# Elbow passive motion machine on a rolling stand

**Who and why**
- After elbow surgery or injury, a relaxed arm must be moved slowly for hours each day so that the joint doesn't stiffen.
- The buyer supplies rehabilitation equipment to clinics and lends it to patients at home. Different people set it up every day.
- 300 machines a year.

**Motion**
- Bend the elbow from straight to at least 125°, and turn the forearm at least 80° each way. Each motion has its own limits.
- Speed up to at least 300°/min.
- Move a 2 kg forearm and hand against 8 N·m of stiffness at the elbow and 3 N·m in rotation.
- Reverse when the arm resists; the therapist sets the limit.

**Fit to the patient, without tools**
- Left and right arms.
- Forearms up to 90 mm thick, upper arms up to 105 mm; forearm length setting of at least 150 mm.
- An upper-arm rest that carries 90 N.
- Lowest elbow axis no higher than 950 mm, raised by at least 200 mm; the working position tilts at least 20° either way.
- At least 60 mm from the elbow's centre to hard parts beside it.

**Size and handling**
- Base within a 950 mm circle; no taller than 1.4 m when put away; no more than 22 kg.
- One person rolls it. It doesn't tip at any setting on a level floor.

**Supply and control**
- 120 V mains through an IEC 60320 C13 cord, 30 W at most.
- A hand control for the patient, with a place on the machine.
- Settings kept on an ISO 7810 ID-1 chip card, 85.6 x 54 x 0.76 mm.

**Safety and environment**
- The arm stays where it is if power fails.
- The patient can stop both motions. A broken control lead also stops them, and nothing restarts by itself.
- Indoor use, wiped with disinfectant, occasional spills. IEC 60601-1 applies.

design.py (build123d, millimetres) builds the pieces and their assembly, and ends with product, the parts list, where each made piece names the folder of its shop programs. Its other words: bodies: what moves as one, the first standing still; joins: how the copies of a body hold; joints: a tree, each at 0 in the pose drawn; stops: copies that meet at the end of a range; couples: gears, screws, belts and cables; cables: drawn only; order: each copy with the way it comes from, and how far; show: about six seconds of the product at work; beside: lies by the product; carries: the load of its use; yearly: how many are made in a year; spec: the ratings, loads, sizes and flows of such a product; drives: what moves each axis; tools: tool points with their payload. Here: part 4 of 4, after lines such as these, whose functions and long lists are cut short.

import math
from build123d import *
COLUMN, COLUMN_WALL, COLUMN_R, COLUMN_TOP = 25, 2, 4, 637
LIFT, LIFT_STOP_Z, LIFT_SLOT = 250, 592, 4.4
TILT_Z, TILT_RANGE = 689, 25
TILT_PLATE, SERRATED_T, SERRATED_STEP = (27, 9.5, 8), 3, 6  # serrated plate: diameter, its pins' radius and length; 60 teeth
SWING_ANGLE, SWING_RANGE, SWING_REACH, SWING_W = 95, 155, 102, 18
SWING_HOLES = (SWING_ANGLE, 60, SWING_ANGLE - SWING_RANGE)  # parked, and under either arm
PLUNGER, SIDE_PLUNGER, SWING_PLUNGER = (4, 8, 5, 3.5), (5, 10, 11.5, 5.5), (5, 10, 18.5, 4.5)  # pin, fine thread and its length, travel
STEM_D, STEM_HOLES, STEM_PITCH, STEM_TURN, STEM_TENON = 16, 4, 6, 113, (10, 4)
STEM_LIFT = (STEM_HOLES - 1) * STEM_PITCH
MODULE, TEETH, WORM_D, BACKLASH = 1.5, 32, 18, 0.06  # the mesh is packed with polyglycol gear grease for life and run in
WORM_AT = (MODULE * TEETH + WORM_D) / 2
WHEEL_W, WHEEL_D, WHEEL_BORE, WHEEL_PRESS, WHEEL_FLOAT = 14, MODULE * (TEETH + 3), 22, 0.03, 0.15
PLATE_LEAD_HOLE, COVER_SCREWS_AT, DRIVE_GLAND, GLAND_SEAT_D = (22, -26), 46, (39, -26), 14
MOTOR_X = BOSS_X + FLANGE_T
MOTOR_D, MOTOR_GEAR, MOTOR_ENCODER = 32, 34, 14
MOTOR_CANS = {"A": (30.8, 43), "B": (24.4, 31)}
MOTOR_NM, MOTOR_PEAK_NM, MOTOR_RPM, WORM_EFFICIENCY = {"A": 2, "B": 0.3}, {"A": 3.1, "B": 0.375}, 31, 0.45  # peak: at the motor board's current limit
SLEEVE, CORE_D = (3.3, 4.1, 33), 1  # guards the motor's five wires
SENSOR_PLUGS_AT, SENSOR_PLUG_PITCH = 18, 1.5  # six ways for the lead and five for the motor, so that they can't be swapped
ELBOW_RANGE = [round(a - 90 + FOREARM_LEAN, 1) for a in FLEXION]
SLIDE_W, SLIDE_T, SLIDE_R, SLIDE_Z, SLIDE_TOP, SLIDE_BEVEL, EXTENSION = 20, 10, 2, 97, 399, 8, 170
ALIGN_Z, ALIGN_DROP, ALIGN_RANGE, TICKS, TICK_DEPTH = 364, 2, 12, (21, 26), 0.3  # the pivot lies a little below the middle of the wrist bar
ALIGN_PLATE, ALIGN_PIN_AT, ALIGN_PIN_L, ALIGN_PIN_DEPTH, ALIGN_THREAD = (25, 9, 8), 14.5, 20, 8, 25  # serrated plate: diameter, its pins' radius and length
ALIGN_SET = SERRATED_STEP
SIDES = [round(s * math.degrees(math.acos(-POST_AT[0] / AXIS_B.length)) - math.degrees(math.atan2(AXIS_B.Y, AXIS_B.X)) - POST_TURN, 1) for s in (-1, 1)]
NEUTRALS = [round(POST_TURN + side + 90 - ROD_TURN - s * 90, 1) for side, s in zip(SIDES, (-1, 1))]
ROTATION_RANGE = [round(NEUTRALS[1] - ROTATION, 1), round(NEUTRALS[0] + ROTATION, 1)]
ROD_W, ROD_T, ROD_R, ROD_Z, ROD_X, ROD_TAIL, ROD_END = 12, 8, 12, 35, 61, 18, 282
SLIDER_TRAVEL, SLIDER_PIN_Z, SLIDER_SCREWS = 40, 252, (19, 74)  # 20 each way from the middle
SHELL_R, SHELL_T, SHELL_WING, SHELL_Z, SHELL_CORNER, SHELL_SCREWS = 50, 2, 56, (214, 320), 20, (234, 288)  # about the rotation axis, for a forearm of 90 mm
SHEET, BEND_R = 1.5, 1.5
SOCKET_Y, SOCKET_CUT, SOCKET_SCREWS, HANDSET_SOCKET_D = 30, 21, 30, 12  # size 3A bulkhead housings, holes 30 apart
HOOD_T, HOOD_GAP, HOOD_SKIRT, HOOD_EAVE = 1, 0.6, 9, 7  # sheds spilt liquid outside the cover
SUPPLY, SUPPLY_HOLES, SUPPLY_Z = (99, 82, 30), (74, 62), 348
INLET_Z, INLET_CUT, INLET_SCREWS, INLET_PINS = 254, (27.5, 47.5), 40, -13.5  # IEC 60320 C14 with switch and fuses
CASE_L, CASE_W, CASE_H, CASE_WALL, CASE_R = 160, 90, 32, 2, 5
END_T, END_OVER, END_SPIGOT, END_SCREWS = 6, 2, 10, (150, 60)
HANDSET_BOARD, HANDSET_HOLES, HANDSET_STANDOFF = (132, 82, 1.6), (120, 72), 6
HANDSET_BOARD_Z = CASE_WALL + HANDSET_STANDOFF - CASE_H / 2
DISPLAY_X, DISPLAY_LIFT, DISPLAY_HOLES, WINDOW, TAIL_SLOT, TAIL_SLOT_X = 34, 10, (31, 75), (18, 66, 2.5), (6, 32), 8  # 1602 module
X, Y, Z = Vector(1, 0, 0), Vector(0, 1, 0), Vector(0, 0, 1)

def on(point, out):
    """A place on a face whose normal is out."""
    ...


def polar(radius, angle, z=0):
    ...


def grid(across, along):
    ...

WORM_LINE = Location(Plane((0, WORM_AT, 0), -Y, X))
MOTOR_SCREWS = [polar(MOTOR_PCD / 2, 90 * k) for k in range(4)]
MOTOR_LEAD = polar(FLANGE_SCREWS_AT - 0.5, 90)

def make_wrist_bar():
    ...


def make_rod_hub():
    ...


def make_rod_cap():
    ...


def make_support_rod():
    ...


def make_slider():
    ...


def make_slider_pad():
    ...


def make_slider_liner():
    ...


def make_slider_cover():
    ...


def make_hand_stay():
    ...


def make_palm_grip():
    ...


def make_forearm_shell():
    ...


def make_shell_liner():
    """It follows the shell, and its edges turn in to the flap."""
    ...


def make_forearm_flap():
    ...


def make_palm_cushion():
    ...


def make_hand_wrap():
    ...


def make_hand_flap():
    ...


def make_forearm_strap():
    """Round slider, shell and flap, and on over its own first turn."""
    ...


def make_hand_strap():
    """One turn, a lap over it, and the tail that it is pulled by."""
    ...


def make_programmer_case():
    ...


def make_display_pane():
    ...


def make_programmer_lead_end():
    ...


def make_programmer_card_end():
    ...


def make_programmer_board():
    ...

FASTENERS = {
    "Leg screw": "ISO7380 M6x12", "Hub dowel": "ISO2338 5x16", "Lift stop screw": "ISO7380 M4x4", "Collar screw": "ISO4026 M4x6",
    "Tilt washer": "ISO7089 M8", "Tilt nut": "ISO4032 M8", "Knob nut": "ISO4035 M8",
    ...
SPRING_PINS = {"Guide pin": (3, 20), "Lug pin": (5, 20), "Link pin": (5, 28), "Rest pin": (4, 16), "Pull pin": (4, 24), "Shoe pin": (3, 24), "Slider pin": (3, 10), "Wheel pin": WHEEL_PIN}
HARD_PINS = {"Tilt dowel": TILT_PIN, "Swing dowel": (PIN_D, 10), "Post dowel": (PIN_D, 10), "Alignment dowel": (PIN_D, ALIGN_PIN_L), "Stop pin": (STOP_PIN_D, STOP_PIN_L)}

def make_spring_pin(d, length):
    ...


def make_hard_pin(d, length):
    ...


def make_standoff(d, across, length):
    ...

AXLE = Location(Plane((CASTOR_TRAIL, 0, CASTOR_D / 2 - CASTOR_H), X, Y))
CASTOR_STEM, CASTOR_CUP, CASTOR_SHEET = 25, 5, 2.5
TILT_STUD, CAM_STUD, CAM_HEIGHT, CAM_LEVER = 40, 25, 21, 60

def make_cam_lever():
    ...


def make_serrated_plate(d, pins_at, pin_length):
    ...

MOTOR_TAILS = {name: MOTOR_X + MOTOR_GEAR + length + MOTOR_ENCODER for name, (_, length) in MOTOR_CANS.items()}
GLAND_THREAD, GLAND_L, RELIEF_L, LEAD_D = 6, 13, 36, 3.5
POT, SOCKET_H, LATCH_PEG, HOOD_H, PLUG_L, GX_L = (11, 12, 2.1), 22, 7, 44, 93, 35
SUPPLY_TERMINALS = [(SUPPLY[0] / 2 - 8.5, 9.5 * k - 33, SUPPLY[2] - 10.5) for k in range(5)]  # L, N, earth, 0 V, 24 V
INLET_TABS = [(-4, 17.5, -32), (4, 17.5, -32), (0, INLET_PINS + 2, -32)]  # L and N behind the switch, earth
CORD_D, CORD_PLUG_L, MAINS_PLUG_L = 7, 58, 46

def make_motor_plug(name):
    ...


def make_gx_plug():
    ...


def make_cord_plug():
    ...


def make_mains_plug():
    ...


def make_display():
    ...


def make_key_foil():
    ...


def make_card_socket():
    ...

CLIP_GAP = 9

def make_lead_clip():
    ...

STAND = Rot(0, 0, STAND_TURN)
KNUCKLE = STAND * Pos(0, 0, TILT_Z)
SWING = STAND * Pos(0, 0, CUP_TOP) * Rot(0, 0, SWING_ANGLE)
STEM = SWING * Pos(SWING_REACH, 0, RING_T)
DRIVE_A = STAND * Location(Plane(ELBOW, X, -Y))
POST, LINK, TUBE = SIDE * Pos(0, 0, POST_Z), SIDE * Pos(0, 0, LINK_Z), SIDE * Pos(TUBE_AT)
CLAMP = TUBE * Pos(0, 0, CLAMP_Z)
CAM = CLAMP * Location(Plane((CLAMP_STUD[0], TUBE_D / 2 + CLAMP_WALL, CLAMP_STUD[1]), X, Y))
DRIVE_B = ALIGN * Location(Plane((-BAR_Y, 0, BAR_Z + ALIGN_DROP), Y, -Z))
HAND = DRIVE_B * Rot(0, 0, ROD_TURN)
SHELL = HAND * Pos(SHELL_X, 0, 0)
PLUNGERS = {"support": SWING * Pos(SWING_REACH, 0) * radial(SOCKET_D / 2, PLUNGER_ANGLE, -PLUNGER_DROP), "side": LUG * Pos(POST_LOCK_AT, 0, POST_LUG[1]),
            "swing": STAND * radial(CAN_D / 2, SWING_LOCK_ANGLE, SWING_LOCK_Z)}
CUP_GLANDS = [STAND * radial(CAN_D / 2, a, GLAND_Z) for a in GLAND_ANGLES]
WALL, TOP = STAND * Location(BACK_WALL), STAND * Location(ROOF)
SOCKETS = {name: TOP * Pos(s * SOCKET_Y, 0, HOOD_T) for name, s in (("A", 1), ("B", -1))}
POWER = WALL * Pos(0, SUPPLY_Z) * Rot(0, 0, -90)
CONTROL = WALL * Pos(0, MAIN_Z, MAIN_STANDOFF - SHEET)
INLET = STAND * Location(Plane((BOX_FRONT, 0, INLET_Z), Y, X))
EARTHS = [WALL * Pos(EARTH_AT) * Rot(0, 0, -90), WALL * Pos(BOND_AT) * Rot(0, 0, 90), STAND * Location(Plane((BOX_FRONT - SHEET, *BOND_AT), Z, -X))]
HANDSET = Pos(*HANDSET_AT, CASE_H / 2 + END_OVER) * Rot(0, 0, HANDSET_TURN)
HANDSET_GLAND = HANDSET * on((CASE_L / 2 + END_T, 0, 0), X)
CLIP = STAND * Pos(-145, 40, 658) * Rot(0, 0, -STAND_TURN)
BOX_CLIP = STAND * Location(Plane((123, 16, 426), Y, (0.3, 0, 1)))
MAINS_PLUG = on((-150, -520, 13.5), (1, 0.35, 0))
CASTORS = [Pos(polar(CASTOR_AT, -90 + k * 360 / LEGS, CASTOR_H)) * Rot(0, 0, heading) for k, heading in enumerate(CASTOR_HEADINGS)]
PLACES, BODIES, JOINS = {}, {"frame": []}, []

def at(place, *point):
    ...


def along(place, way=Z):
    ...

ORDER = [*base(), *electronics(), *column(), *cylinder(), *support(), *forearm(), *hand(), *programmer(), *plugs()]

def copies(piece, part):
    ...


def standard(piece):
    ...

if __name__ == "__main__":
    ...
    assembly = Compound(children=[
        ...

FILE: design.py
        *copies("Cam lever", make_cam_lever()),  # Cam lever
        *copies("Wrist bar", make_wrist_bar()),  # Wrist bar
        *copies("Alignment dowel", make_hard_pin(*HARD_PINS["Alignment dowel"])),  # Alignment dowel
        *standard("Alignment washer"),  # Alignment washer
        *standard("Spring washer"),  # Spring washer
        *copies("Alignment plate", make_serrated_plate(*ALIGN_PLATE)),  # Alignment plate
        *standard("Alignment screw"),  # Alignment screw
        *copies("Rod hub", make_rod_hub()),  # Rod hub
        *copies("Support rod", make_support_rod()),  # Support rod
        *copies("Rod cap", make_rod_cap()),  # Rod cap
        *standard("Rod screw"),  # Rod screw
        *copies("Slider pin", make_spring_pin(*SPRING_PINS["Slider pin"])),  # Slider pin
        *copies("Slider", make_slider()),  # Slider
        *copies("Slider pad", make_slider_pad()),  # Slider pad
        *copies("Slider liner", make_slider_liner()),  # Slider liner
        *copies("Slider cover", make_slider_cover()),  # Slider cover
        *copies("Hand stay", make_hand_stay()),  # Hand stay
        *copies("Palm grip", make_palm_grip()),  # Palm grip
        *standard("Slider screw"),  # Slider screw
        *copies("Forearm shell", make_forearm_shell()),  # Forearm shell
        *standard("Shell screw"),  # Shell screw
        *copies("Shell liner", make_shell_liner()),  # Shell liner
        *copies("Forearm flap", make_forearm_flap()),  # Forearm flap
        *copies("Forearm strap", make_forearm_strap()),  # Forearm strap
        *copies("Palm cushion", make_palm_cushion()),  # Palm cushion
        *copies("Hand wrap", make_hand_wrap()),  # Hand wrap
        *copies("Hand flap", make_hand_flap()),  # Hand flap
        *copies("Hand strap", make_hand_strap()),  # Hand strap
        *copies("Programmer case", make_programmer_case()),  # Programmer case
        *copies("Programmer board", make_programmer_board()),  # Programmer board
        *copies("Card socket", make_card_socket()),  # Card socket
        *copies("Case standoff", make_standoff(3, 5.5, HANDSET_STANDOFF)),  # Case standoff
        *standard("Programmer board screw"),  # Programmer board screw
        *copies("Display standoff", make_standoff(2, 4, DISPLAY_LIFT)),  # Display standoff
        *standard("Display screw"),  # Display screw
        *copies("Display", make_display()),  # Display
        *standard("Case screw"),  # Case screw
        *copies("Display pane", make_display_pane()),  # Display pane
        *copies("Key foil", make_key_foil()),  # Key foil
        *copies("Programmer lead end", make_programmer_lead_end()),  # Programmer lead end
        *copies("Programmer card end", make_programmer_card_end()),  # Programmer card end
        *standard("End screw"),  # End screw
        *copies("Motor plug", make_motor_plug("A")),  # Motor plug
        *copies("Wrist plug", make_motor_plug("B")),  # Wrist plug
        *copies("Programmer plug", make_gx_plug()),  # Programmer plug
        *copies("Cord plug", make_cord_plug()),  # Cord plug
        *copies("Mains plug", make_mains_plug()),  # Mains plug
        *copies("Lead clip", make_lead_clip()),  # Lead clip
    ])


# Materials and finishes

AL, SECTION, SHEET_AL, STEEL, SHEET_STEEL, STAINLESS, ACETAL = "aluminium 6061-T6", "aluminium 6063-T6", "aluminium 5052-H32", "mild steel S235", "steel DC01", "stainless steel 304", "acetal (POM)"
HARD_AL, LOADED_STEEL, HARD_STAINLESS = "aluminium 7075-T6", "structural steel S355", "stainless steel 420"
BLUE, GREY, BLACK, SILVER, FLEECE, TAN = "#2a54a0 paint", "#c2c5cc paint", "black paint", "aluminium", "#e6dac0 felt", "#cfa85a fabric"
MADE = {
    "Hub": (STEEL, BLACK), "Leg stub": (STEEL, BLACK), "Nut strip": (STEEL, BLACK), "Leg": (SECTION, SILVER), "Castor insert": (STEEL, "zinc steel"),
    "Column foot": (STEEL, GREY), "Column": (STEEL, GREY), "Inner column": (STAINLESS, "stainless steel"), "Column guide": (ACETAL, "white plastic"), "Column collar": (HARD_AL, BLACK),
    "Lower lug": (HARD_AL, SILVER), "Upper lug": (AL, SILVER), "Swivel cup": (AL, SILVER), "Spindle": (STAINLESS, "stainless steel"), "Swivel head": (AL, SILVER),
    "Swing arm": (AL, SILVER), "Support stem": (STAINLESS, "stainless steel"), "Tray bar": (AL, SILVER), "Arm tray": (SHEET_AL, "white paint"), "Arm pad": ("felt", FLEECE), "Arm strap": ("fabric", TAN),
    "Gear housing": ("aluminium A356", BLUE), "Bearing plate": (AL, SILVER), "Drum cover": (AL, BLUE), "Output shaft": (HARD_STAINLESS, "stainless steel"),
    "Worm": ("case-hardening steel 16MnCr5", "steel"), "Motor flange": (AL, SILVER), "Motor barrel": (AL, BLUE), "Elbow bar": (SECTION, SILVER), "Wrist bar": (AL, SILVER), "Stop arm": (LOADED_STEEL, "oiled steel"), "Sensor board": ("FR4", "green"),
    "Crank": (LOADED_STEEL, "chrome"), "Dial": (AL, "white paint"), "Post pin": (LOADED_STEEL, "chrome"), "Post": (STAINLESS, "stainless steel"), "Post lug": (STAINLESS, "stainless steel"), "Link": (STAINLESS, "stainless steel"), "Link block": (AL, BLACK),
    "Forearm tube": (SECTION, SILVER), "Forearm clamp": (HARD_AL, BLACK), "Slide bar": (HARD_AL, SILVER), "Slide shoe": (ACETAL, "white plastic"),
    "Rod hub": (AL, BLACK), "Rod cap": (AL, BLACK), "Support rod": (HARD_STAINLESS, "stainless steel"), "Slider": (ACETAL, "black plastic"), "Slider cover": (STAINLESS, "stainless steel"),
    "Slider pad": ("PTFE", "white plastic"), "Slider liner": ("PTFE", "white plastic"), "Palm grip": ("PA12", "white plastic"),
    "Hand stay": (STAINLESS, "stainless steel"), "Forearm shell": (SHEET_AL, "white paint"), "Shell liner": ("felt", FLEECE), "Forearm flap": ("felt", FLEECE), "Palm cushion": ("felt", FLEECE),
    "Hand wrap": ("felt", FLEECE), "Hand flap": ("felt", FLEECE), "Forearm strap": ("fabric", TAN), "Hand strap": ("fabric", TAN),
    "Box chassis": (SHEET_STEEL, GREY), "Box cover": (SHEET_STEEL, GREY), "Box hood": (SHEET_STEEL, GREY), "Box pocket": (SHEET_STEEL, GREY), "Pocket side": (SHEET_STEEL, GREY), "Motor board": ("FR4", "green"),
    "Programmer case": (SECTION, SILVER), "Programmer lead end": (ACETAL, "black plastic"), "Programmer card end": (ACETAL, "black plastic"), "Programmer board": ("FR4", "green"),
    "Display pane": ("acrylic", "clear"),
}


def bought(name, material, finish, grams, *threads, **words):
    return {"bought": name, "material": material, "finish": finish, "grams": grams, **({"threads": list(threads)} if threads else {}), **words}


def thread(male, d, pitch, low, high, x=0, y=0):
    return {"male": male, "d": d, "pitch": pitch, "from": [round(x, 3), round(y, 3), low], "to": [round(x, 3), round(y, 3), high]}


def castor(kind, name, fork):
    return {f"{kind} head": bought(name, "zinc steel", "zinc steel", 63, thread(True, 10, 1.5, 0, CASTOR_STEM)), f"{kind} fork": bought(name, "zinc steel", "zinc steel", fork),
            f"{kind} wheel": bought(name, "rubber", "#3a3b42 rubber", 101)}


def spring_pin(size, grams):
    return bought(f"slotted spring pin ISO 8752 {size[0]} x {size[1]}, heavy duty", "spring steel", "oiled spring steel", grams)


def index_plunger(fixed, knob, size, grams):
    pin, d, length, travel = size
    pitch = 0.75 if d == 8 else 1
    name = f"mini index plunger M{d}x{pitch}, thread {length} long, hardened pin {pin}, travel {travel}, no rest position"
    return {fixed: bought(name, "zinc steel", "zinc steel", grams, thread(True, d, pitch, 0, -length)), knob: bought(name, "steel pin with a pa6 knob", "black plastic", pin + 1)}


def gear_motor(name, motor, shaft, amps, stall, grams):
    sold = f"planetary gear motor {MOTOR_D} mm, 24 V, {MOTOR_RPM} rpm, {MOTOR_NM[name]} N m, {amps} A, stalls at {stall} N m, encoder"
    return {motor: bought(sold, "steel and zinc", "grey zinc steel", grams, *[thread(False, 3, 0.5, MOTOR_X, MOTOR_X + 6, p.X, p.Y) for p in MOTOR_SCREWS]), shaft: bought(sold, "steel C45", "steel", 5)}


THRUST = "double-row angular contact ball bearing 3001-2RS, 12 x 28 x 12, C0 3.9 kN"
SENSOR, CAM_CLAMP = "hollow-shaft rotary position sensor 10 k, 333 degrees, 4 mm D shaft", "eccentric cam lever M6x25 with thrust washer"
BOUGHT = {
    **{name: {"bought": size} for name, size in FASTENERS.items()},
    **{f"{name} bearing {ring} ring": {"bought": f"BEARING {size}"} for name, size in (("Output", 6003), ("Tip", 698)) for ring in ("inner", "outer")},
    "Thrust bearing inner ring": bought(THRUST, "bearing steel 100Cr6", "steel", 10), "Thrust bearing outer ring": bought(THRUST, "bearing steel 100Cr6", "steel", 21),
    **{name: spring_pin(size, round(size[0] ** 2 * size[1] / 270, 1)) for name, size in SPRING_PINS.items()},
    **{name: bought(f"hardened dowel pin {d} m6 x {length}, steel, ISO 8734", "hardened steel, 60 HRC", "ground steel", round(d * d * length / 162.3, 2)) for name, (d, length) in HARD_PINS.items()},
    **castor("Castor", "swivel castor, stem or bolt hole 75 x 25, M10 x 25, 60 kg", 118),
    **castor("Brake castor", "swivel castor, stem or bolt hole 75 x 25, M10 x 25, brake, 60 kg", 156),
    "Leg cap": bought("ribbed tube end plug for tube 40 x 25 x 1-2", "polyethylene", "black plastic", 7),
    "Tube cap": bought("ribbed tube end plug for tube 30 x 20 x 1-2, low head", "polyethylene", "black plastic", 2.5),
    "Link cap": bought("ribbed end plug for round tube 20 x 1-2", "polyethylene", "black plastic", 1.5),
    "Hole plug": bought("hole plug 10 mm, short, head 14, panel 2", "pa66", "black plastic", 0.4),
    "Base knob": bought("star knob 50, M10x40 stud, DIN 6336", "pa6, glass-filled, steel stud", "black plastic", 68, thread(True, 10, 1.5, 0, -40)),
    "Height knob": bought("star knob 40, M8x20 stud, DIN 6336", "pa6, glass-filled, steel stud", "black plastic", 30, thread(True, 8, 1.25, 0, -20)),
    "Wing knob": bought("wing knob 52, M8x40 stud", "pa6, glass-filled, steel stud", "black plastic", 36, thread(True, 8, 1.25, 0, -TILT_STUD)),
    "Cam stud": bought(CAM_CLAMP, "steel", "blackened steel", 22, thread(True, 6, 1, 0, -CAM_STUD)), "Cam lever": bought(CAM_CLAMP, "zinc", "black paint", 42),
    **index_plunger("Plunger body", "Plunger knob", PLUNGER, 3.5),
    **index_plunger("Side plunger body", "Side plunger knob", SIDE_PLUNGER, 8),
    **index_plunger("Swing lock", "Swing lock knob", SWING_PLUNGER, 11),
    **{name: bought(f"serrated locking plate {plate[0]} x 3, 60 teeth, two pins, hardened", "sintered steel", "blackened steel", grams) for name, plate, grams in (("Serrated plate", TILT_PLATE, 13), ("Alignment plate", ALIGN_PLATE, 11))},
    "Worm circlip": bought("shaft circlip DIN 471 12 x 1, groove 11.5 x 1.1", "spring steel", "blackened spring steel", 0.5, flexible=True),
    "Stem circlip": bought("shaft circlip DIN 471 16 x 1, groove 15.2 x 1.1", "spring steel", "blackened spring steel", 0.7, flexible=True),
    "Worm wheel": bought(f"throated worm wheel, module {MODULE}, {TEETH} teeth, centre distance {WORM_AT:g}, right hand, CuSn12, bore {WHEEL_BORE} H7, keyed and pinned", "phosphor bronze", "bronze", 186),
    "Key": bought("parallel key DIN6885 A 6 x 6 x 14, steel C45", "steel C45", "bright steel", 3.6),
    "Chassis stud": bought("weld stud M4 x 8, ISO 13918 PT, steel 4.8, copper plated", STEEL, "copper plated steel", 0.73, thread(True, 4, 0.7, 2, 8)),
    "Chassis nut": bought("serrated flange nut M4, class 8, zinc plated", "steel, class 8", "zinc steel", 1.46, thread(False, 4, 0.7, 0, 4.6)),
    "Earth washer": bought("serrated lock washer DIN 6798 A, M4", "spring steel", "zinc steel", 0.2),
    "Wire sleeve": bought("silicone sleeving 3.3 x 4.1, cut to 33", "silicone", "white rubber", 0.2),
    "Sensor spacer": bought("aluminium round spacer M3 x 3, plain, outside 6", "aluminium", "aluminium", 0.2),
    "Case standoff": bought("brass pillar M3 x 6, tapped through", "brass", "brass", 1.1, thread(False, 3, 0.5, 0, HANDSET_STANDOFF)),
    "Display standoff": bought("brass pillar M2 x 10, tapped through", "brass", "brass", 0.9, thread(False, 2, 0.4, 0, DISPLAY_LIFT)),
    **gear_motor("A", "Gear motor", "Motor shaft", 0.5, 6, 280),
    **gear_motor("B", "Wrist motor", "Wrist motor shaft", 0.12, 0.65, 190),
    "Angle sensor": bought(SENSOR, "pps", "black plastic", 0.3), "Sensor rotor": bought(SENSOR, "pps", "white plastic", 0.1),
    "Gland": bought("cable gland M8 x 1.25, cable 3 to 5 mm, nylon", "pa6", "black plastic", 2, thread(True, 8, 1.25, 0, -GLAND_THREAD)),
    "Bend relief gland": bought("cable gland M8 x 1.25 with bend relief, cable 3 to 5 mm, nylon", "pa6", "black plastic", 3, thread(True, 8, 1.25, 0, -GLAND_THREAD)),
    **{name: bought(f"rectangular connector size 3A, bulkhead socket with latch, 7 contacts, 10 A, coding {k}", "pc, glass-filled", "#97a3b2 plastic", 22) for k, name in enumerate(("Motor socket", "Wrist socket"), 1)},
    **{name: bought(f"rectangular connector size 3A, cable plug with gland, 7 contacts, 10 A, coding {k}", "pc, glass-filled", "#97a3b2 plastic", 38) for k, name in enumerate(("Motor plug", "Wrist plug"), 1)},
    "Programmer socket": bought("GX aviation connector, 12 mm panel socket, 6 pins, 125 V, 3 A", "zinc alloy, nickel plated", "nickel", 6, thread(True, 12, 1, 0, 9.5)),
    "Socket nut": bought("panel nut M12 x 1", "brass, nickel plated", "nickel", 1, thread(False, 12, 1, 0, 2)),
    "Programmer plug": bought("GX aviation plug GX12-6, 6 contacts, 5 mm cable, 125 V, 3 A", "zinc alloy, nickel plated", "nickel", 12.6, thread(False, 12, 1, 4.5, 9.6)),
    "Power supply": bought("enclosed medical power supply 100-240 V to 24 V 50 W, 2.2 A, 99 x 82 x 30", "aluminium", "aluminium", 230, *[thread(False, 3, 0.5, 0, 3, *p) for p in grid(*SUPPLY_HOLES)]),
    "Mains inlet": bought("IEC appliance inlet with switch and fuse, C14, 10 A, screwed", "pa6", "black plastic", 30),
    "Cord plug": bought("IEC 60320 C13 connector on the mains cord, 10 A", "pvc", "#55626e plastic", 30),
    "Mains plug": bought("NEMA mains plug 5-15P, hospital grade, 3 m cord, 10 A", "pvc", "#55626e plastic", 27),
    "Earth terminal": bought("insulated earth lug for an M4 stud, up to two 0.75 mm2 wires", "copper, tinned", "tin", 0.6),
    "Display": bought("lit text display, 16 x 2 characters, 5 V 30 mA", "glass-filled epoxy board", "green", 33),
    "Key foil": bought("membrane keypad, 12 keys with start key, looped stop key and window, keyed 13-way plug, self-adhesive", "polyester", "#e4e4e6 plastic", 11),
    "Card socket": bought("chip card socket ISO 7816 for ID-1 cards, solder pins", "pbt", "black plastic", 12),
    "Lead clip": bought("twin cable clip for two 3.5 mm leads", "pa66", "black plastic", 1.4),
}


# Joints

def joint(name, kind, on_body, moves, place, way=Z, **words):
    return {"name": name, "type": kind, "on": on_body, "moves": moves, "at": at(place), "axis": along(place, way), **words}


def stops(name, ends, *pairs):
    return [{"joint": name, "at": end, "between": pair} for end, pair in zip(ends, pairs * 2)]


SWINGS, ALIGNMENTS = [a - SWING_ANGLE for a in SWING_HOLES], [-ALIGN_RANGE - ALIGN_SET, ALIGN_RANGE - ALIGN_SET]
JOINTS = [
    *[joint(f"castor {k}", "hinge", "frame", f"fork {k}", place) for k, place in enumerate(CASTORS, 1)],
    *[joint(f"wheel {k}", "hinge", f"fork {k}", f"wheel {k}", place * AXLE) for k, place in enumerate(CASTORS, 1)],
    joint("height", "slide", "frame", "inner column", STAND * Pos(0, 0, COLUMN_TOP), range=[0, LIFT], holds_by=["Column collar-1", "Inner column-1"]),
    joint("tilt", "hinge", "inner column", "head", KNUCKLE, Y, range=[-TILT_RANGE, TILT_RANGE], holds_by=["Serrated plate-1", "Serrated plate-2"]),  # set in steps of 6 degrees with the wing knob loosened
    joint("swing plunger", "slide", "head", "swing plunger", PLUNGERS["swing"], range=[0, SWING_PLUNGER[3]], holds_by=["Swing lock-1", "Swing lock knob-1"]),
    joint("support swing", "hinge", "head", "swing arm", SWING, range=[-SWING_RANGE, 0], after={"swing plunger": SWING_PLUNGER[3]}, holds_by=["Swing lock knob-1", "Swing arm-1"]),
    joint("support plunger", "slide", "swing arm", "support plunger", PLUNGERS["support"], range=[0, PLUNGER[3]], holds_by=["Plunger body-1", "Plunger knob-1"]),
    joint("support", "turn-slide", "swing arm", "support", STEM, range={"slide": [0, STEM_LIFT], "turn": [-STEM_TURN, STEM_TURN]},
          after={"support plunger": PLUNGER[3], "swing plunger": SWING_PLUNGER[3], "support swing": SWINGS[1]}, holds_by=["Plunger knob-1", "Support stem-1"]),
    joint("elbow", "hinge", "head", "crank", DRIVE_A, -Z, range=ELBOW_RANGE),
    joint("worm A", "hinge", "head", "worm A", DRIVE_A * WORM_LINE),
    joint("side plunger", "slide", "post", "side plunger", PLUNGERS["side"], range=[0, SIDE_PLUNGER[3]], holds_by=["Side plunger body-1", "Side plunger knob-1"]),
    joint("side", "hinge", "crank", "post", POST, range=SIDES, after={"side plunger": SIDE_PLUNGER[3], "forearm length": 60}, holds_by=["Side plunger knob-1", "Crank-1"]),
    joint("cam lever", "hinge", "post", "cam lever", CAM * Pos(0, 0, CAM_HEIGHT), -Y, range=[0, 100], holds_by=["Cam stud-1", "Cam lever-1"]),
    joint("forearm length", "slide", "post", "slide", CLAMP, range=[0, EXTENSION], holds_by=["Forearm clamp-1", "Slide bar-1"]),
    joint("alignment", "hinge", "slide", "drive B", TUBE * Pos(0, 0, ALIGN_Z), Y, range=ALIGNMENTS, after={"forearm length": 60},
          holds_by=["Alignment plate-1", "Alignment plate-2"]),  # set in steps of 6 degrees with the locking screw loosened
    joint("rotation", "hinge", "drive B", "hand", DRIVE_B, range=ROTATION_RANGE),
    joint("worm B", "hinge", "drive B", "worm B", DRIVE_B * WORM_LINE),
    joint("slider", "slide", "hand", "slider", HAND * Pos(ROD_X + ROD_T / 2, 0, SLIDER_PIN_Z), range=[-SLIDER_TRAVEL, 0], holds_by="load"),  # free: the arm moves it
    joint("programmer", "slide", "frame", "programmer", HANDSET, -Y, range=[0, 220], loose=True),
]
STOPS = [
    *stops("height", (0, LIFT), ["Lower lug-1", "Column collar-1"], ["Inner column-1", "Lift stop screw-1"]),
    *stops("tilt", (-TILT_RANGE, TILT_RANGE), ["Upper lug-1", "Tilt dowel-1"]),
    *stops("support swing", (-SWING_RANGE, 0), ["Swing arm-1", "Swing dowel-1"]),
    *stops("support.slide", (0, STEM_LIFT), ["Tray bar-1", "Swing arm-1"], ["Stem circlip-1", "Swing arm-1"]),
    *stops("side", SIDES, ["Post dowel-1", "Post pin-1"]),
    *stops("forearm length", (0, EXTENSION), ["Rest pin-1", "Forearm clamp-1"], ["Pull pin-1", "Forearm clamp-1"]),
    *stops("alignment", ALIGNMENTS, ["Alignment dowel-1", "Slide bar-1"]),
    *stops("slider", (-SLIDER_TRAVEL, 0), ["Slider cover-1", "Slider pin-1"]),
]
GEARING, SPEED, HIGHEST_NM = TEETH * WORM_EFFICIENCY, round(MOTOR_RPM * 6 / TEETH, 1), {"A": 27, "B": 4.1}  # the highest settings of the load reversal
PEAK_NM = {"A": round(MOTOR_PEAK_NM["A"] * GEARING), "B": round(MOTOR_PEAK_NM["B"] * GEARING, 1)}


# Cables

CORES = ("red", "black", "orange", "blue", "white", "yellow")


def cable(d, finish, *points):
    """Through (body, point) or (body, point, direction)."""
    spots = [Vector(*p[1]) for p in points]
    ways = [p[2] if len(p) > 2 else ((spots[k + 1] - spots[k]).normalized() + (spots[k] - spots[k - 1]).normalized()).normalized() for k, p in enumerate(points)]
    return {"d": d, "finish": finish, "through": [[p[0], [round(v, 2) for v in spot], [round(v, 3) for v in way]] for p, spot, way in zip(points, spots, ways)]}


def via(body, frame, *points):
    return [(body, at(frame, *p)) for p in points]


def mouth(body, place, height, sense=1):
    """A point on a gland's or plug's axis, where the cable runs along it."""
    return body, at(place, 0, 0, height), along(place, sense * Z)


def coil(body, frame, turns, *middle, spread=1):
    """The coiled part of a lead about a middle line; spread over 1 opens the first turns."""
    line, points = Edge.make_spline([Vector(*at(frame, *p)) for p in middle]), []
    spot = lambda n: (lambda t: line.position_at(t) + (line.tangent_at(t).cross(Y).normalized() * COIL_R).rotate(Axis((0, 0, 0), line.tangent_at(t)), 360 * n))(
        min(max(n / turns * (spread - (spread - 1) * n / turns), 0), 1))
    for k in range(4 * turns + 1):
        points.append((body, tuple(spot(k / 4)), (spot(k / 4 + 0.01) - spot(k / 4 - 0.01)).normalized()))
    return points


def inside_drive(name, frame, body):
    """The lead's six cores from the gland to the sensor board, and five from there to the motor and its encoder."""
    line, tail, cores = frame * WORM_LINE, MOTOR_TAILS[name], []
    for k, colour in enumerate(CORES):
        aside, pin = polar(1.05 * CORE_D, 72 * k) * (k < 5), SENSOR_PLUG_PITCH * (k - 2.5)
        cores.append(cable(CORE_D, f"{colour} rubber", mouth(body, frame * on((*DRIVE_GLAND, 0), X) * Pos(aside), -GLAND_THREAD, -1), (body, at(frame, 24, 0.7 * pin - 26, -9), along(frame, -Z)),
                           (body, at(frame, 23, 0.7 * pin - 26, -15), along(frame, -Z)), (body, at(frame, 17, pin - SENSOR_PLUGS_AT, -19.6), along(frame, Y / 2 - X))))
        if k < 5:
            cores.append(cable(CORE_D, f"{colour} rubber", (body, at(line, pin, MOTOR_CANS[name][0] / 2 - 1.9, tail - 4), along(line, Y - Z)),
                               *[mouth(body, line * Pos(MOTOR_LEAD + aside), z, -1) for z in (tail - 18, MOTOR_X, MOTOR_X - SLEEVE[2])],
                               (body, at(frame, 17, SENSOR_PLUGS_AT + SENSOR_PLUG_PITCH * (k - 2), -19.6), along(frame, -Y - X / 2))))
    return cores


def to_box(side, *points):
    """Behind the box, up its far side through the second clip and over into a motor plug."""
    plug = SOCKETS["A" if side > 0 else "B"]
    return [*via("frame", STAND, *points), *[mouth("frame", BOX_CLIP * Pos(side * CLIP_GAP / 2, 0), z) for z in (-5, 5)], *via("frame", STAND, (142, 8 + 10 * side, 520), (137, 22 * side, 566)),
            mouth("frame", plug, PLUG_L + 6, -1), mouth("frame", plug, PLUG_L - 15, -1)]


def wire(finish, start, *points):
    return cable(1.8, finish, ("frame", at(STAND, *start[0]), along(STAND, start[1])), *via("frame", STAND, *points[:-1]), ("frame", at(STAND, *points[-1][0]), along(STAND, points[-1][1])))


def in_box(place, *point):
    return at(STAND.inverse() * place, *point)


COIL_R, LEAD_GREY = 11, "#a9a9a2 rubber"
GLAND_A, GLAND_B = (frame * on((*DRIVE_GLAND, 0), X) for frame in (DRIVE_A, DRIVE_B))
TERMINALS, TABS = [in_box(POWER, *p) for p in SUPPLY_TERMINALS], [in_box(INLET, *p) for p in INLET_TABS]
BOARD_PLUGS = {"supply": (-34, -21), "A": (30, 22), "B": (-30, 22), "programmer": (0, 22)}  # on the motor board
BOARD_PITCHES = {"A": 2.5, "B": 2.5, "programmer": 2}  # JST XH for the drives and PH for the programmer, so that neither lead fits the other's header
LUG_ENDS = [in_box(place, 17, 0, 2.4) for place in EARTHS]
# Mains 100-240 V, 0.3 A: C14 inlet, two T 1 A fuses and a two-pole switch, power supply. The inlet's earth has a stud of its own;
# a second stud leads on to the supply and to the cover's stud. The wires have slack to lay the cover aside.
# 24 V, 2.2 A from the supply to the motor board: 2 A fuse, stop relay, then two DRV8870 bridges, limited to 0.73 A for motor A and 0.14 A for motor B.
# Each bridge's shunt goes to an analogue input, for the load reversal. Motor B stalls at 9 N m on the forearm whatever feeds it, and the two motor plugs are coded differently.
# 5 V, 0.5 A from the motor board's regulator: its controller and watchdog, both angle sensors and motor encoders, the programmer.
# Each motor lead has six cores: motor pair, 5 V, ground, angle to an analogue input, encoder pulses to a counter. The worms lock, so there is no brake.
# The programmer's lead has six: 5 V, ground, two for data, run and hold. Run is high only while current flows through both tracks of the stop key and the key is free.
# The start key joins run to hold and pulls the relay in; its second contact then holds it. The stop key, a broken track or lead, or a hung controller drops it
# until start is pressed again. The controller reads the motors' rail back, and so finds a welded contact.
# The leads come with their contacts crimped on; they are threaded through glands, cup and sleeves before the swing arm and the covers go on, and the plug housings are then clicked on.
CABLES = [
    *inside_drive("A", DRIVE_A, "head"),
    *inside_drive("B", DRIVE_B, "drive B"),
    cable(LEAD_D, LEAD_GREY, mouth("head", GLAND_A, -GLAND_THREAD), mouth("head", GLAND_A, GLAND_L), *via("head", STAND, (-68, -1, 815), (-80, -16, 784), (-89, -27, 762)),
          mouth("head", CUP_GLANDS[0], RELIEF_L, -1), mouth("head", CUP_GLANDS[0], -GLAND_THREAD, -1), mouth("head", CUP_GLANDS[1], -GLAND_THREAD), mouth("head", CUP_GLANDS[1], RELIEF_L),
          *via("head", STAND, (-88, 46, 735), (-128, 40, 692)), *[mouth("head", CLIP * Pos(CLIP_GAP / 2, 0), z, -1) for z in (5, -5)], *via("head", STAND, (-136, 36, 628)),
          *coil("frame", STAND, 52, (-130, 38, 604), (-110, 50, 440), (-90, 62, 290), (-62, 74, 222), (-20, 80, 203), spread=1.4), *to_box(1, (25, 82, 212), (80, 62, 295))),
    cable(LEAD_D, "#5b5550 rubber", mouth("drive B", GLAND_B, -GLAND_THREAD), mouth("drive B", GLAND_B, GLAND_L), mouth("drive B", GLAND_B, 70), *via("slide", STAND, (-230, 50, 1212), (-252, 47, 1172), (-257, 38, 1128)),
          *coil("post", STAND, 26, (-259, 28, 1103), (-248, 8, 1068), (-255, 4, 1023), (-280, 36, 968), (-312, 38, 943)), *via("post", STAND, (-322, 28, 925)),
          *via("crank", STAND, (-298, 20, 893)), *via("head", STAND, (-232, 30, 790), (-166, 42, 698)), mouth("head", CLIP * Pos(-CLIP_GAP / 2, 0), 5, -1), mouth("head", CLIP * Pos(-CLIP_GAP / 2, 0), 0, -1)),
    cable(LEAD_D, LEAD_GREY, *[mouth("head", CLIP * Pos(-CLIP_GAP / 2, 0), z, -1) for z in (0, -5)], *via("head", STAND, (-156, 48, 626)),
          *coil("frame", STAND, 52, (-151, 54, 600), (-126, 73, 440), (-102, 88, 285), (-68, 101, 213), (-22, 107, 194), spread=1.4), *to_box(-1, (28, 100, 205), (88, 66, 290))),
    cable(LEAD_D, LEAD_GREY, mouth("programmer", HANDSET_GLAND, -END_T - END_SPIGOT - 3), mouth("programmer", HANDSET_GLAND, RELIEF_L), *via("frame", Location(), (-138, 68, 12)),
          *coil("frame", Location(), 14, (-113, 58, 13), (-103, 28, 13), (-78, 8, 13)), *via("frame", Location(), (-48, 8, 8), (-45, 34, 34)),
          *via("frame", STAND, (-42, 100, 120), (-20, 128, 172), (40, 116, 190), (108, 50, 270), (141, -34, 442), (118, -16, 524)), mouth("frame", TOP, GX_L + 14, -1), mouth("frame", TOP, GX_L - 10, -1)),
    cable(0.3, "#e4e4e6 plastic", *[mouth("programmer", HANDSET * Pos(TAIL_SLOT_X, 0), z, -1) for z in (CASE_H / 2, HANDSET_BOARD_Z + 8)]),  # the key foil's flat tail
    cable(CORD_D, "#6d8798 rubber", mouth("frame", INLET * Pos(0, INLET_PINS), CORD_PLUG_L),
          *via("frame", Location(), (140, 82, 235), (199, 60, 223), (253, 0, 202), (282, -70, 167), (286, -135, 122), (262, -182, 84), (215, -230, 69), (119, -310, 62), (41, -390, 52), (-30, -462, 28)),
          mouth("frame", MAINS_PLUG, MAINS_PLUG_L, -1)),
    wire("brown rubber", (TABS[0], -X), (21, -14, 267), (24, -34, 252), (38, -44, 262), (35, -38, 286), (TERMINALS[0], Z)),
    wire("blue rubber", (TABS[1], -X), (20, -2, 262), (22, -18, 240), (38, -32, 232), (51, -32, 256), (41, -25, 286), (TERMINALS[1], Z)),
    wire("green rubber", (TABS[2], -X), (24, 12, 244), (34, 24, 254), (48, 36, 244), (44, 40, 222), (24, 34, 218), (LUG_ENDS[0], Z)),
    wire("green rubber", (LUG_ENDS[1], Z), (24, 24, 291), (32, 0, 291), (TERMINALS[2], Z)),
    wire("green rubber", (LUG_ENDS[1], Z), (24, 42, 290), (32, 46, 268), (42, 45, 262), (49, 42, 288), (LUG_ENDS[2], -Z)),
    *[wire(colour, (TERMINALS[k], X), (50, TERMINALS[k][1] - 3, 322), (52, y, 396), (in_box(CONTROL, y, BOARD_PLUGS["supply"][1], 10), -X)) for k, y, colour in ((3, -36, "black rubber"), (4, -32, "red rubber"))],
    *[cable(CORE_D, f"{colour} rubber", mouth("frame", CONTROL * Pos(BOARD_PLUGS[name]) * Pos(BOARD_PITCHES[name] * (k - 2.5), 0), 8), mouth("frame", TOP * Pos(y + pitch * (k - 2.5), 0), -depth))
      for name, y, pitch, depth in (("A", SOCKET_Y, 2.5, 8 - HOOD_T), ("B", -SOCKET_Y, 2.5, 8 - HOOD_T), ("programmer", 0, 1.1, 10 + SHEET)) for k, colour in enumerate(CORES)],
]

product = {
    "name": "Elbow passive motion machine",
    "yearly": 300,
    "pieces": {**{name: {"folder": name.lower().replace(" ", "_"), "material": material, "finish": finish} for name, (material, finish) in MADE.items()}, **BOUGHT},
    "bodies": BODIES,
    "joins": JOINS,
    "joints": JOINTS,
    "stops": STOPS,
    "couples": [{"follows": "worm A", "drive": "elbow", "ratio": -TEETH, "between": ["Worm-1", "Worm wheel-1"]},
                {"follows": "worm B", "drive": "rotation", "ratio": TEETH, "between": ["Worm-2", "Worm wheel-2"]}],
    "drives": [{"joint": "elbow", "by": ["Gear motor-1", "Motor shaft-1"], "rated": HIGHEST_NM["A"], "peak": PEAK_NM["A"], "speed": SPEED},
               {"joint": "rotation", "by": ["Wrist motor-1", "Wrist motor shaft-1"], "rated": HIGHEST_NM["B"], "peak": PEAK_NM["B"], "speed": SPEED}],
    "tools": [{"on": "Forearm shell-1", "at": at(SHELL, 0, 0, SHELL_Z[0]), "payload_kg": 2}],
    "carries": [{"on": ["Arm tray-1"], "newtons": 90}, {"on": ["Forearm shell-1"], "newtons": 20}],
    "beside": ["Programmer case-1"],
    "cables": CABLES,
    "order": ORDER,
    "show": [
        {"move": {"side plunger": SIDE_PLUNGER[3], "swing plunger": SWING_PLUNGER[3], "support plunger": PLUNGER[3]}, "seconds": 0.2},
        {"move": {"forearm length": 100, "side": SIDES[0], "alignment": -ALIGN_SET, "rotation": NEUTRALS[0], "support swing": SWINGS[2]}, "seconds": 1},
        {"move": {"support.turn": -STEM_TURN, "slider": -SLIDER_TRAVEL / 2}, "seconds": 0.5},
        {"move": {"side plunger": 0, "swing plunger": 0, "support plunger": 0}, "seconds": 0.2},
        {"move": {"elbow": -85, "rotation": NEUTRALS[0] + 80}, "seconds": 1.7},
        {"move": {"elbow": 40, "rotation": NEUTRALS[0] - 80}, "seconds": 2.4},
        {"move": {"elbow": 0, "rotation": NEUTRALS[0]}, "seconds": 0.9}],
    "spec": {"grams": 17000, "volts": 120, "watts": 30},  # the mass is an estimate
}
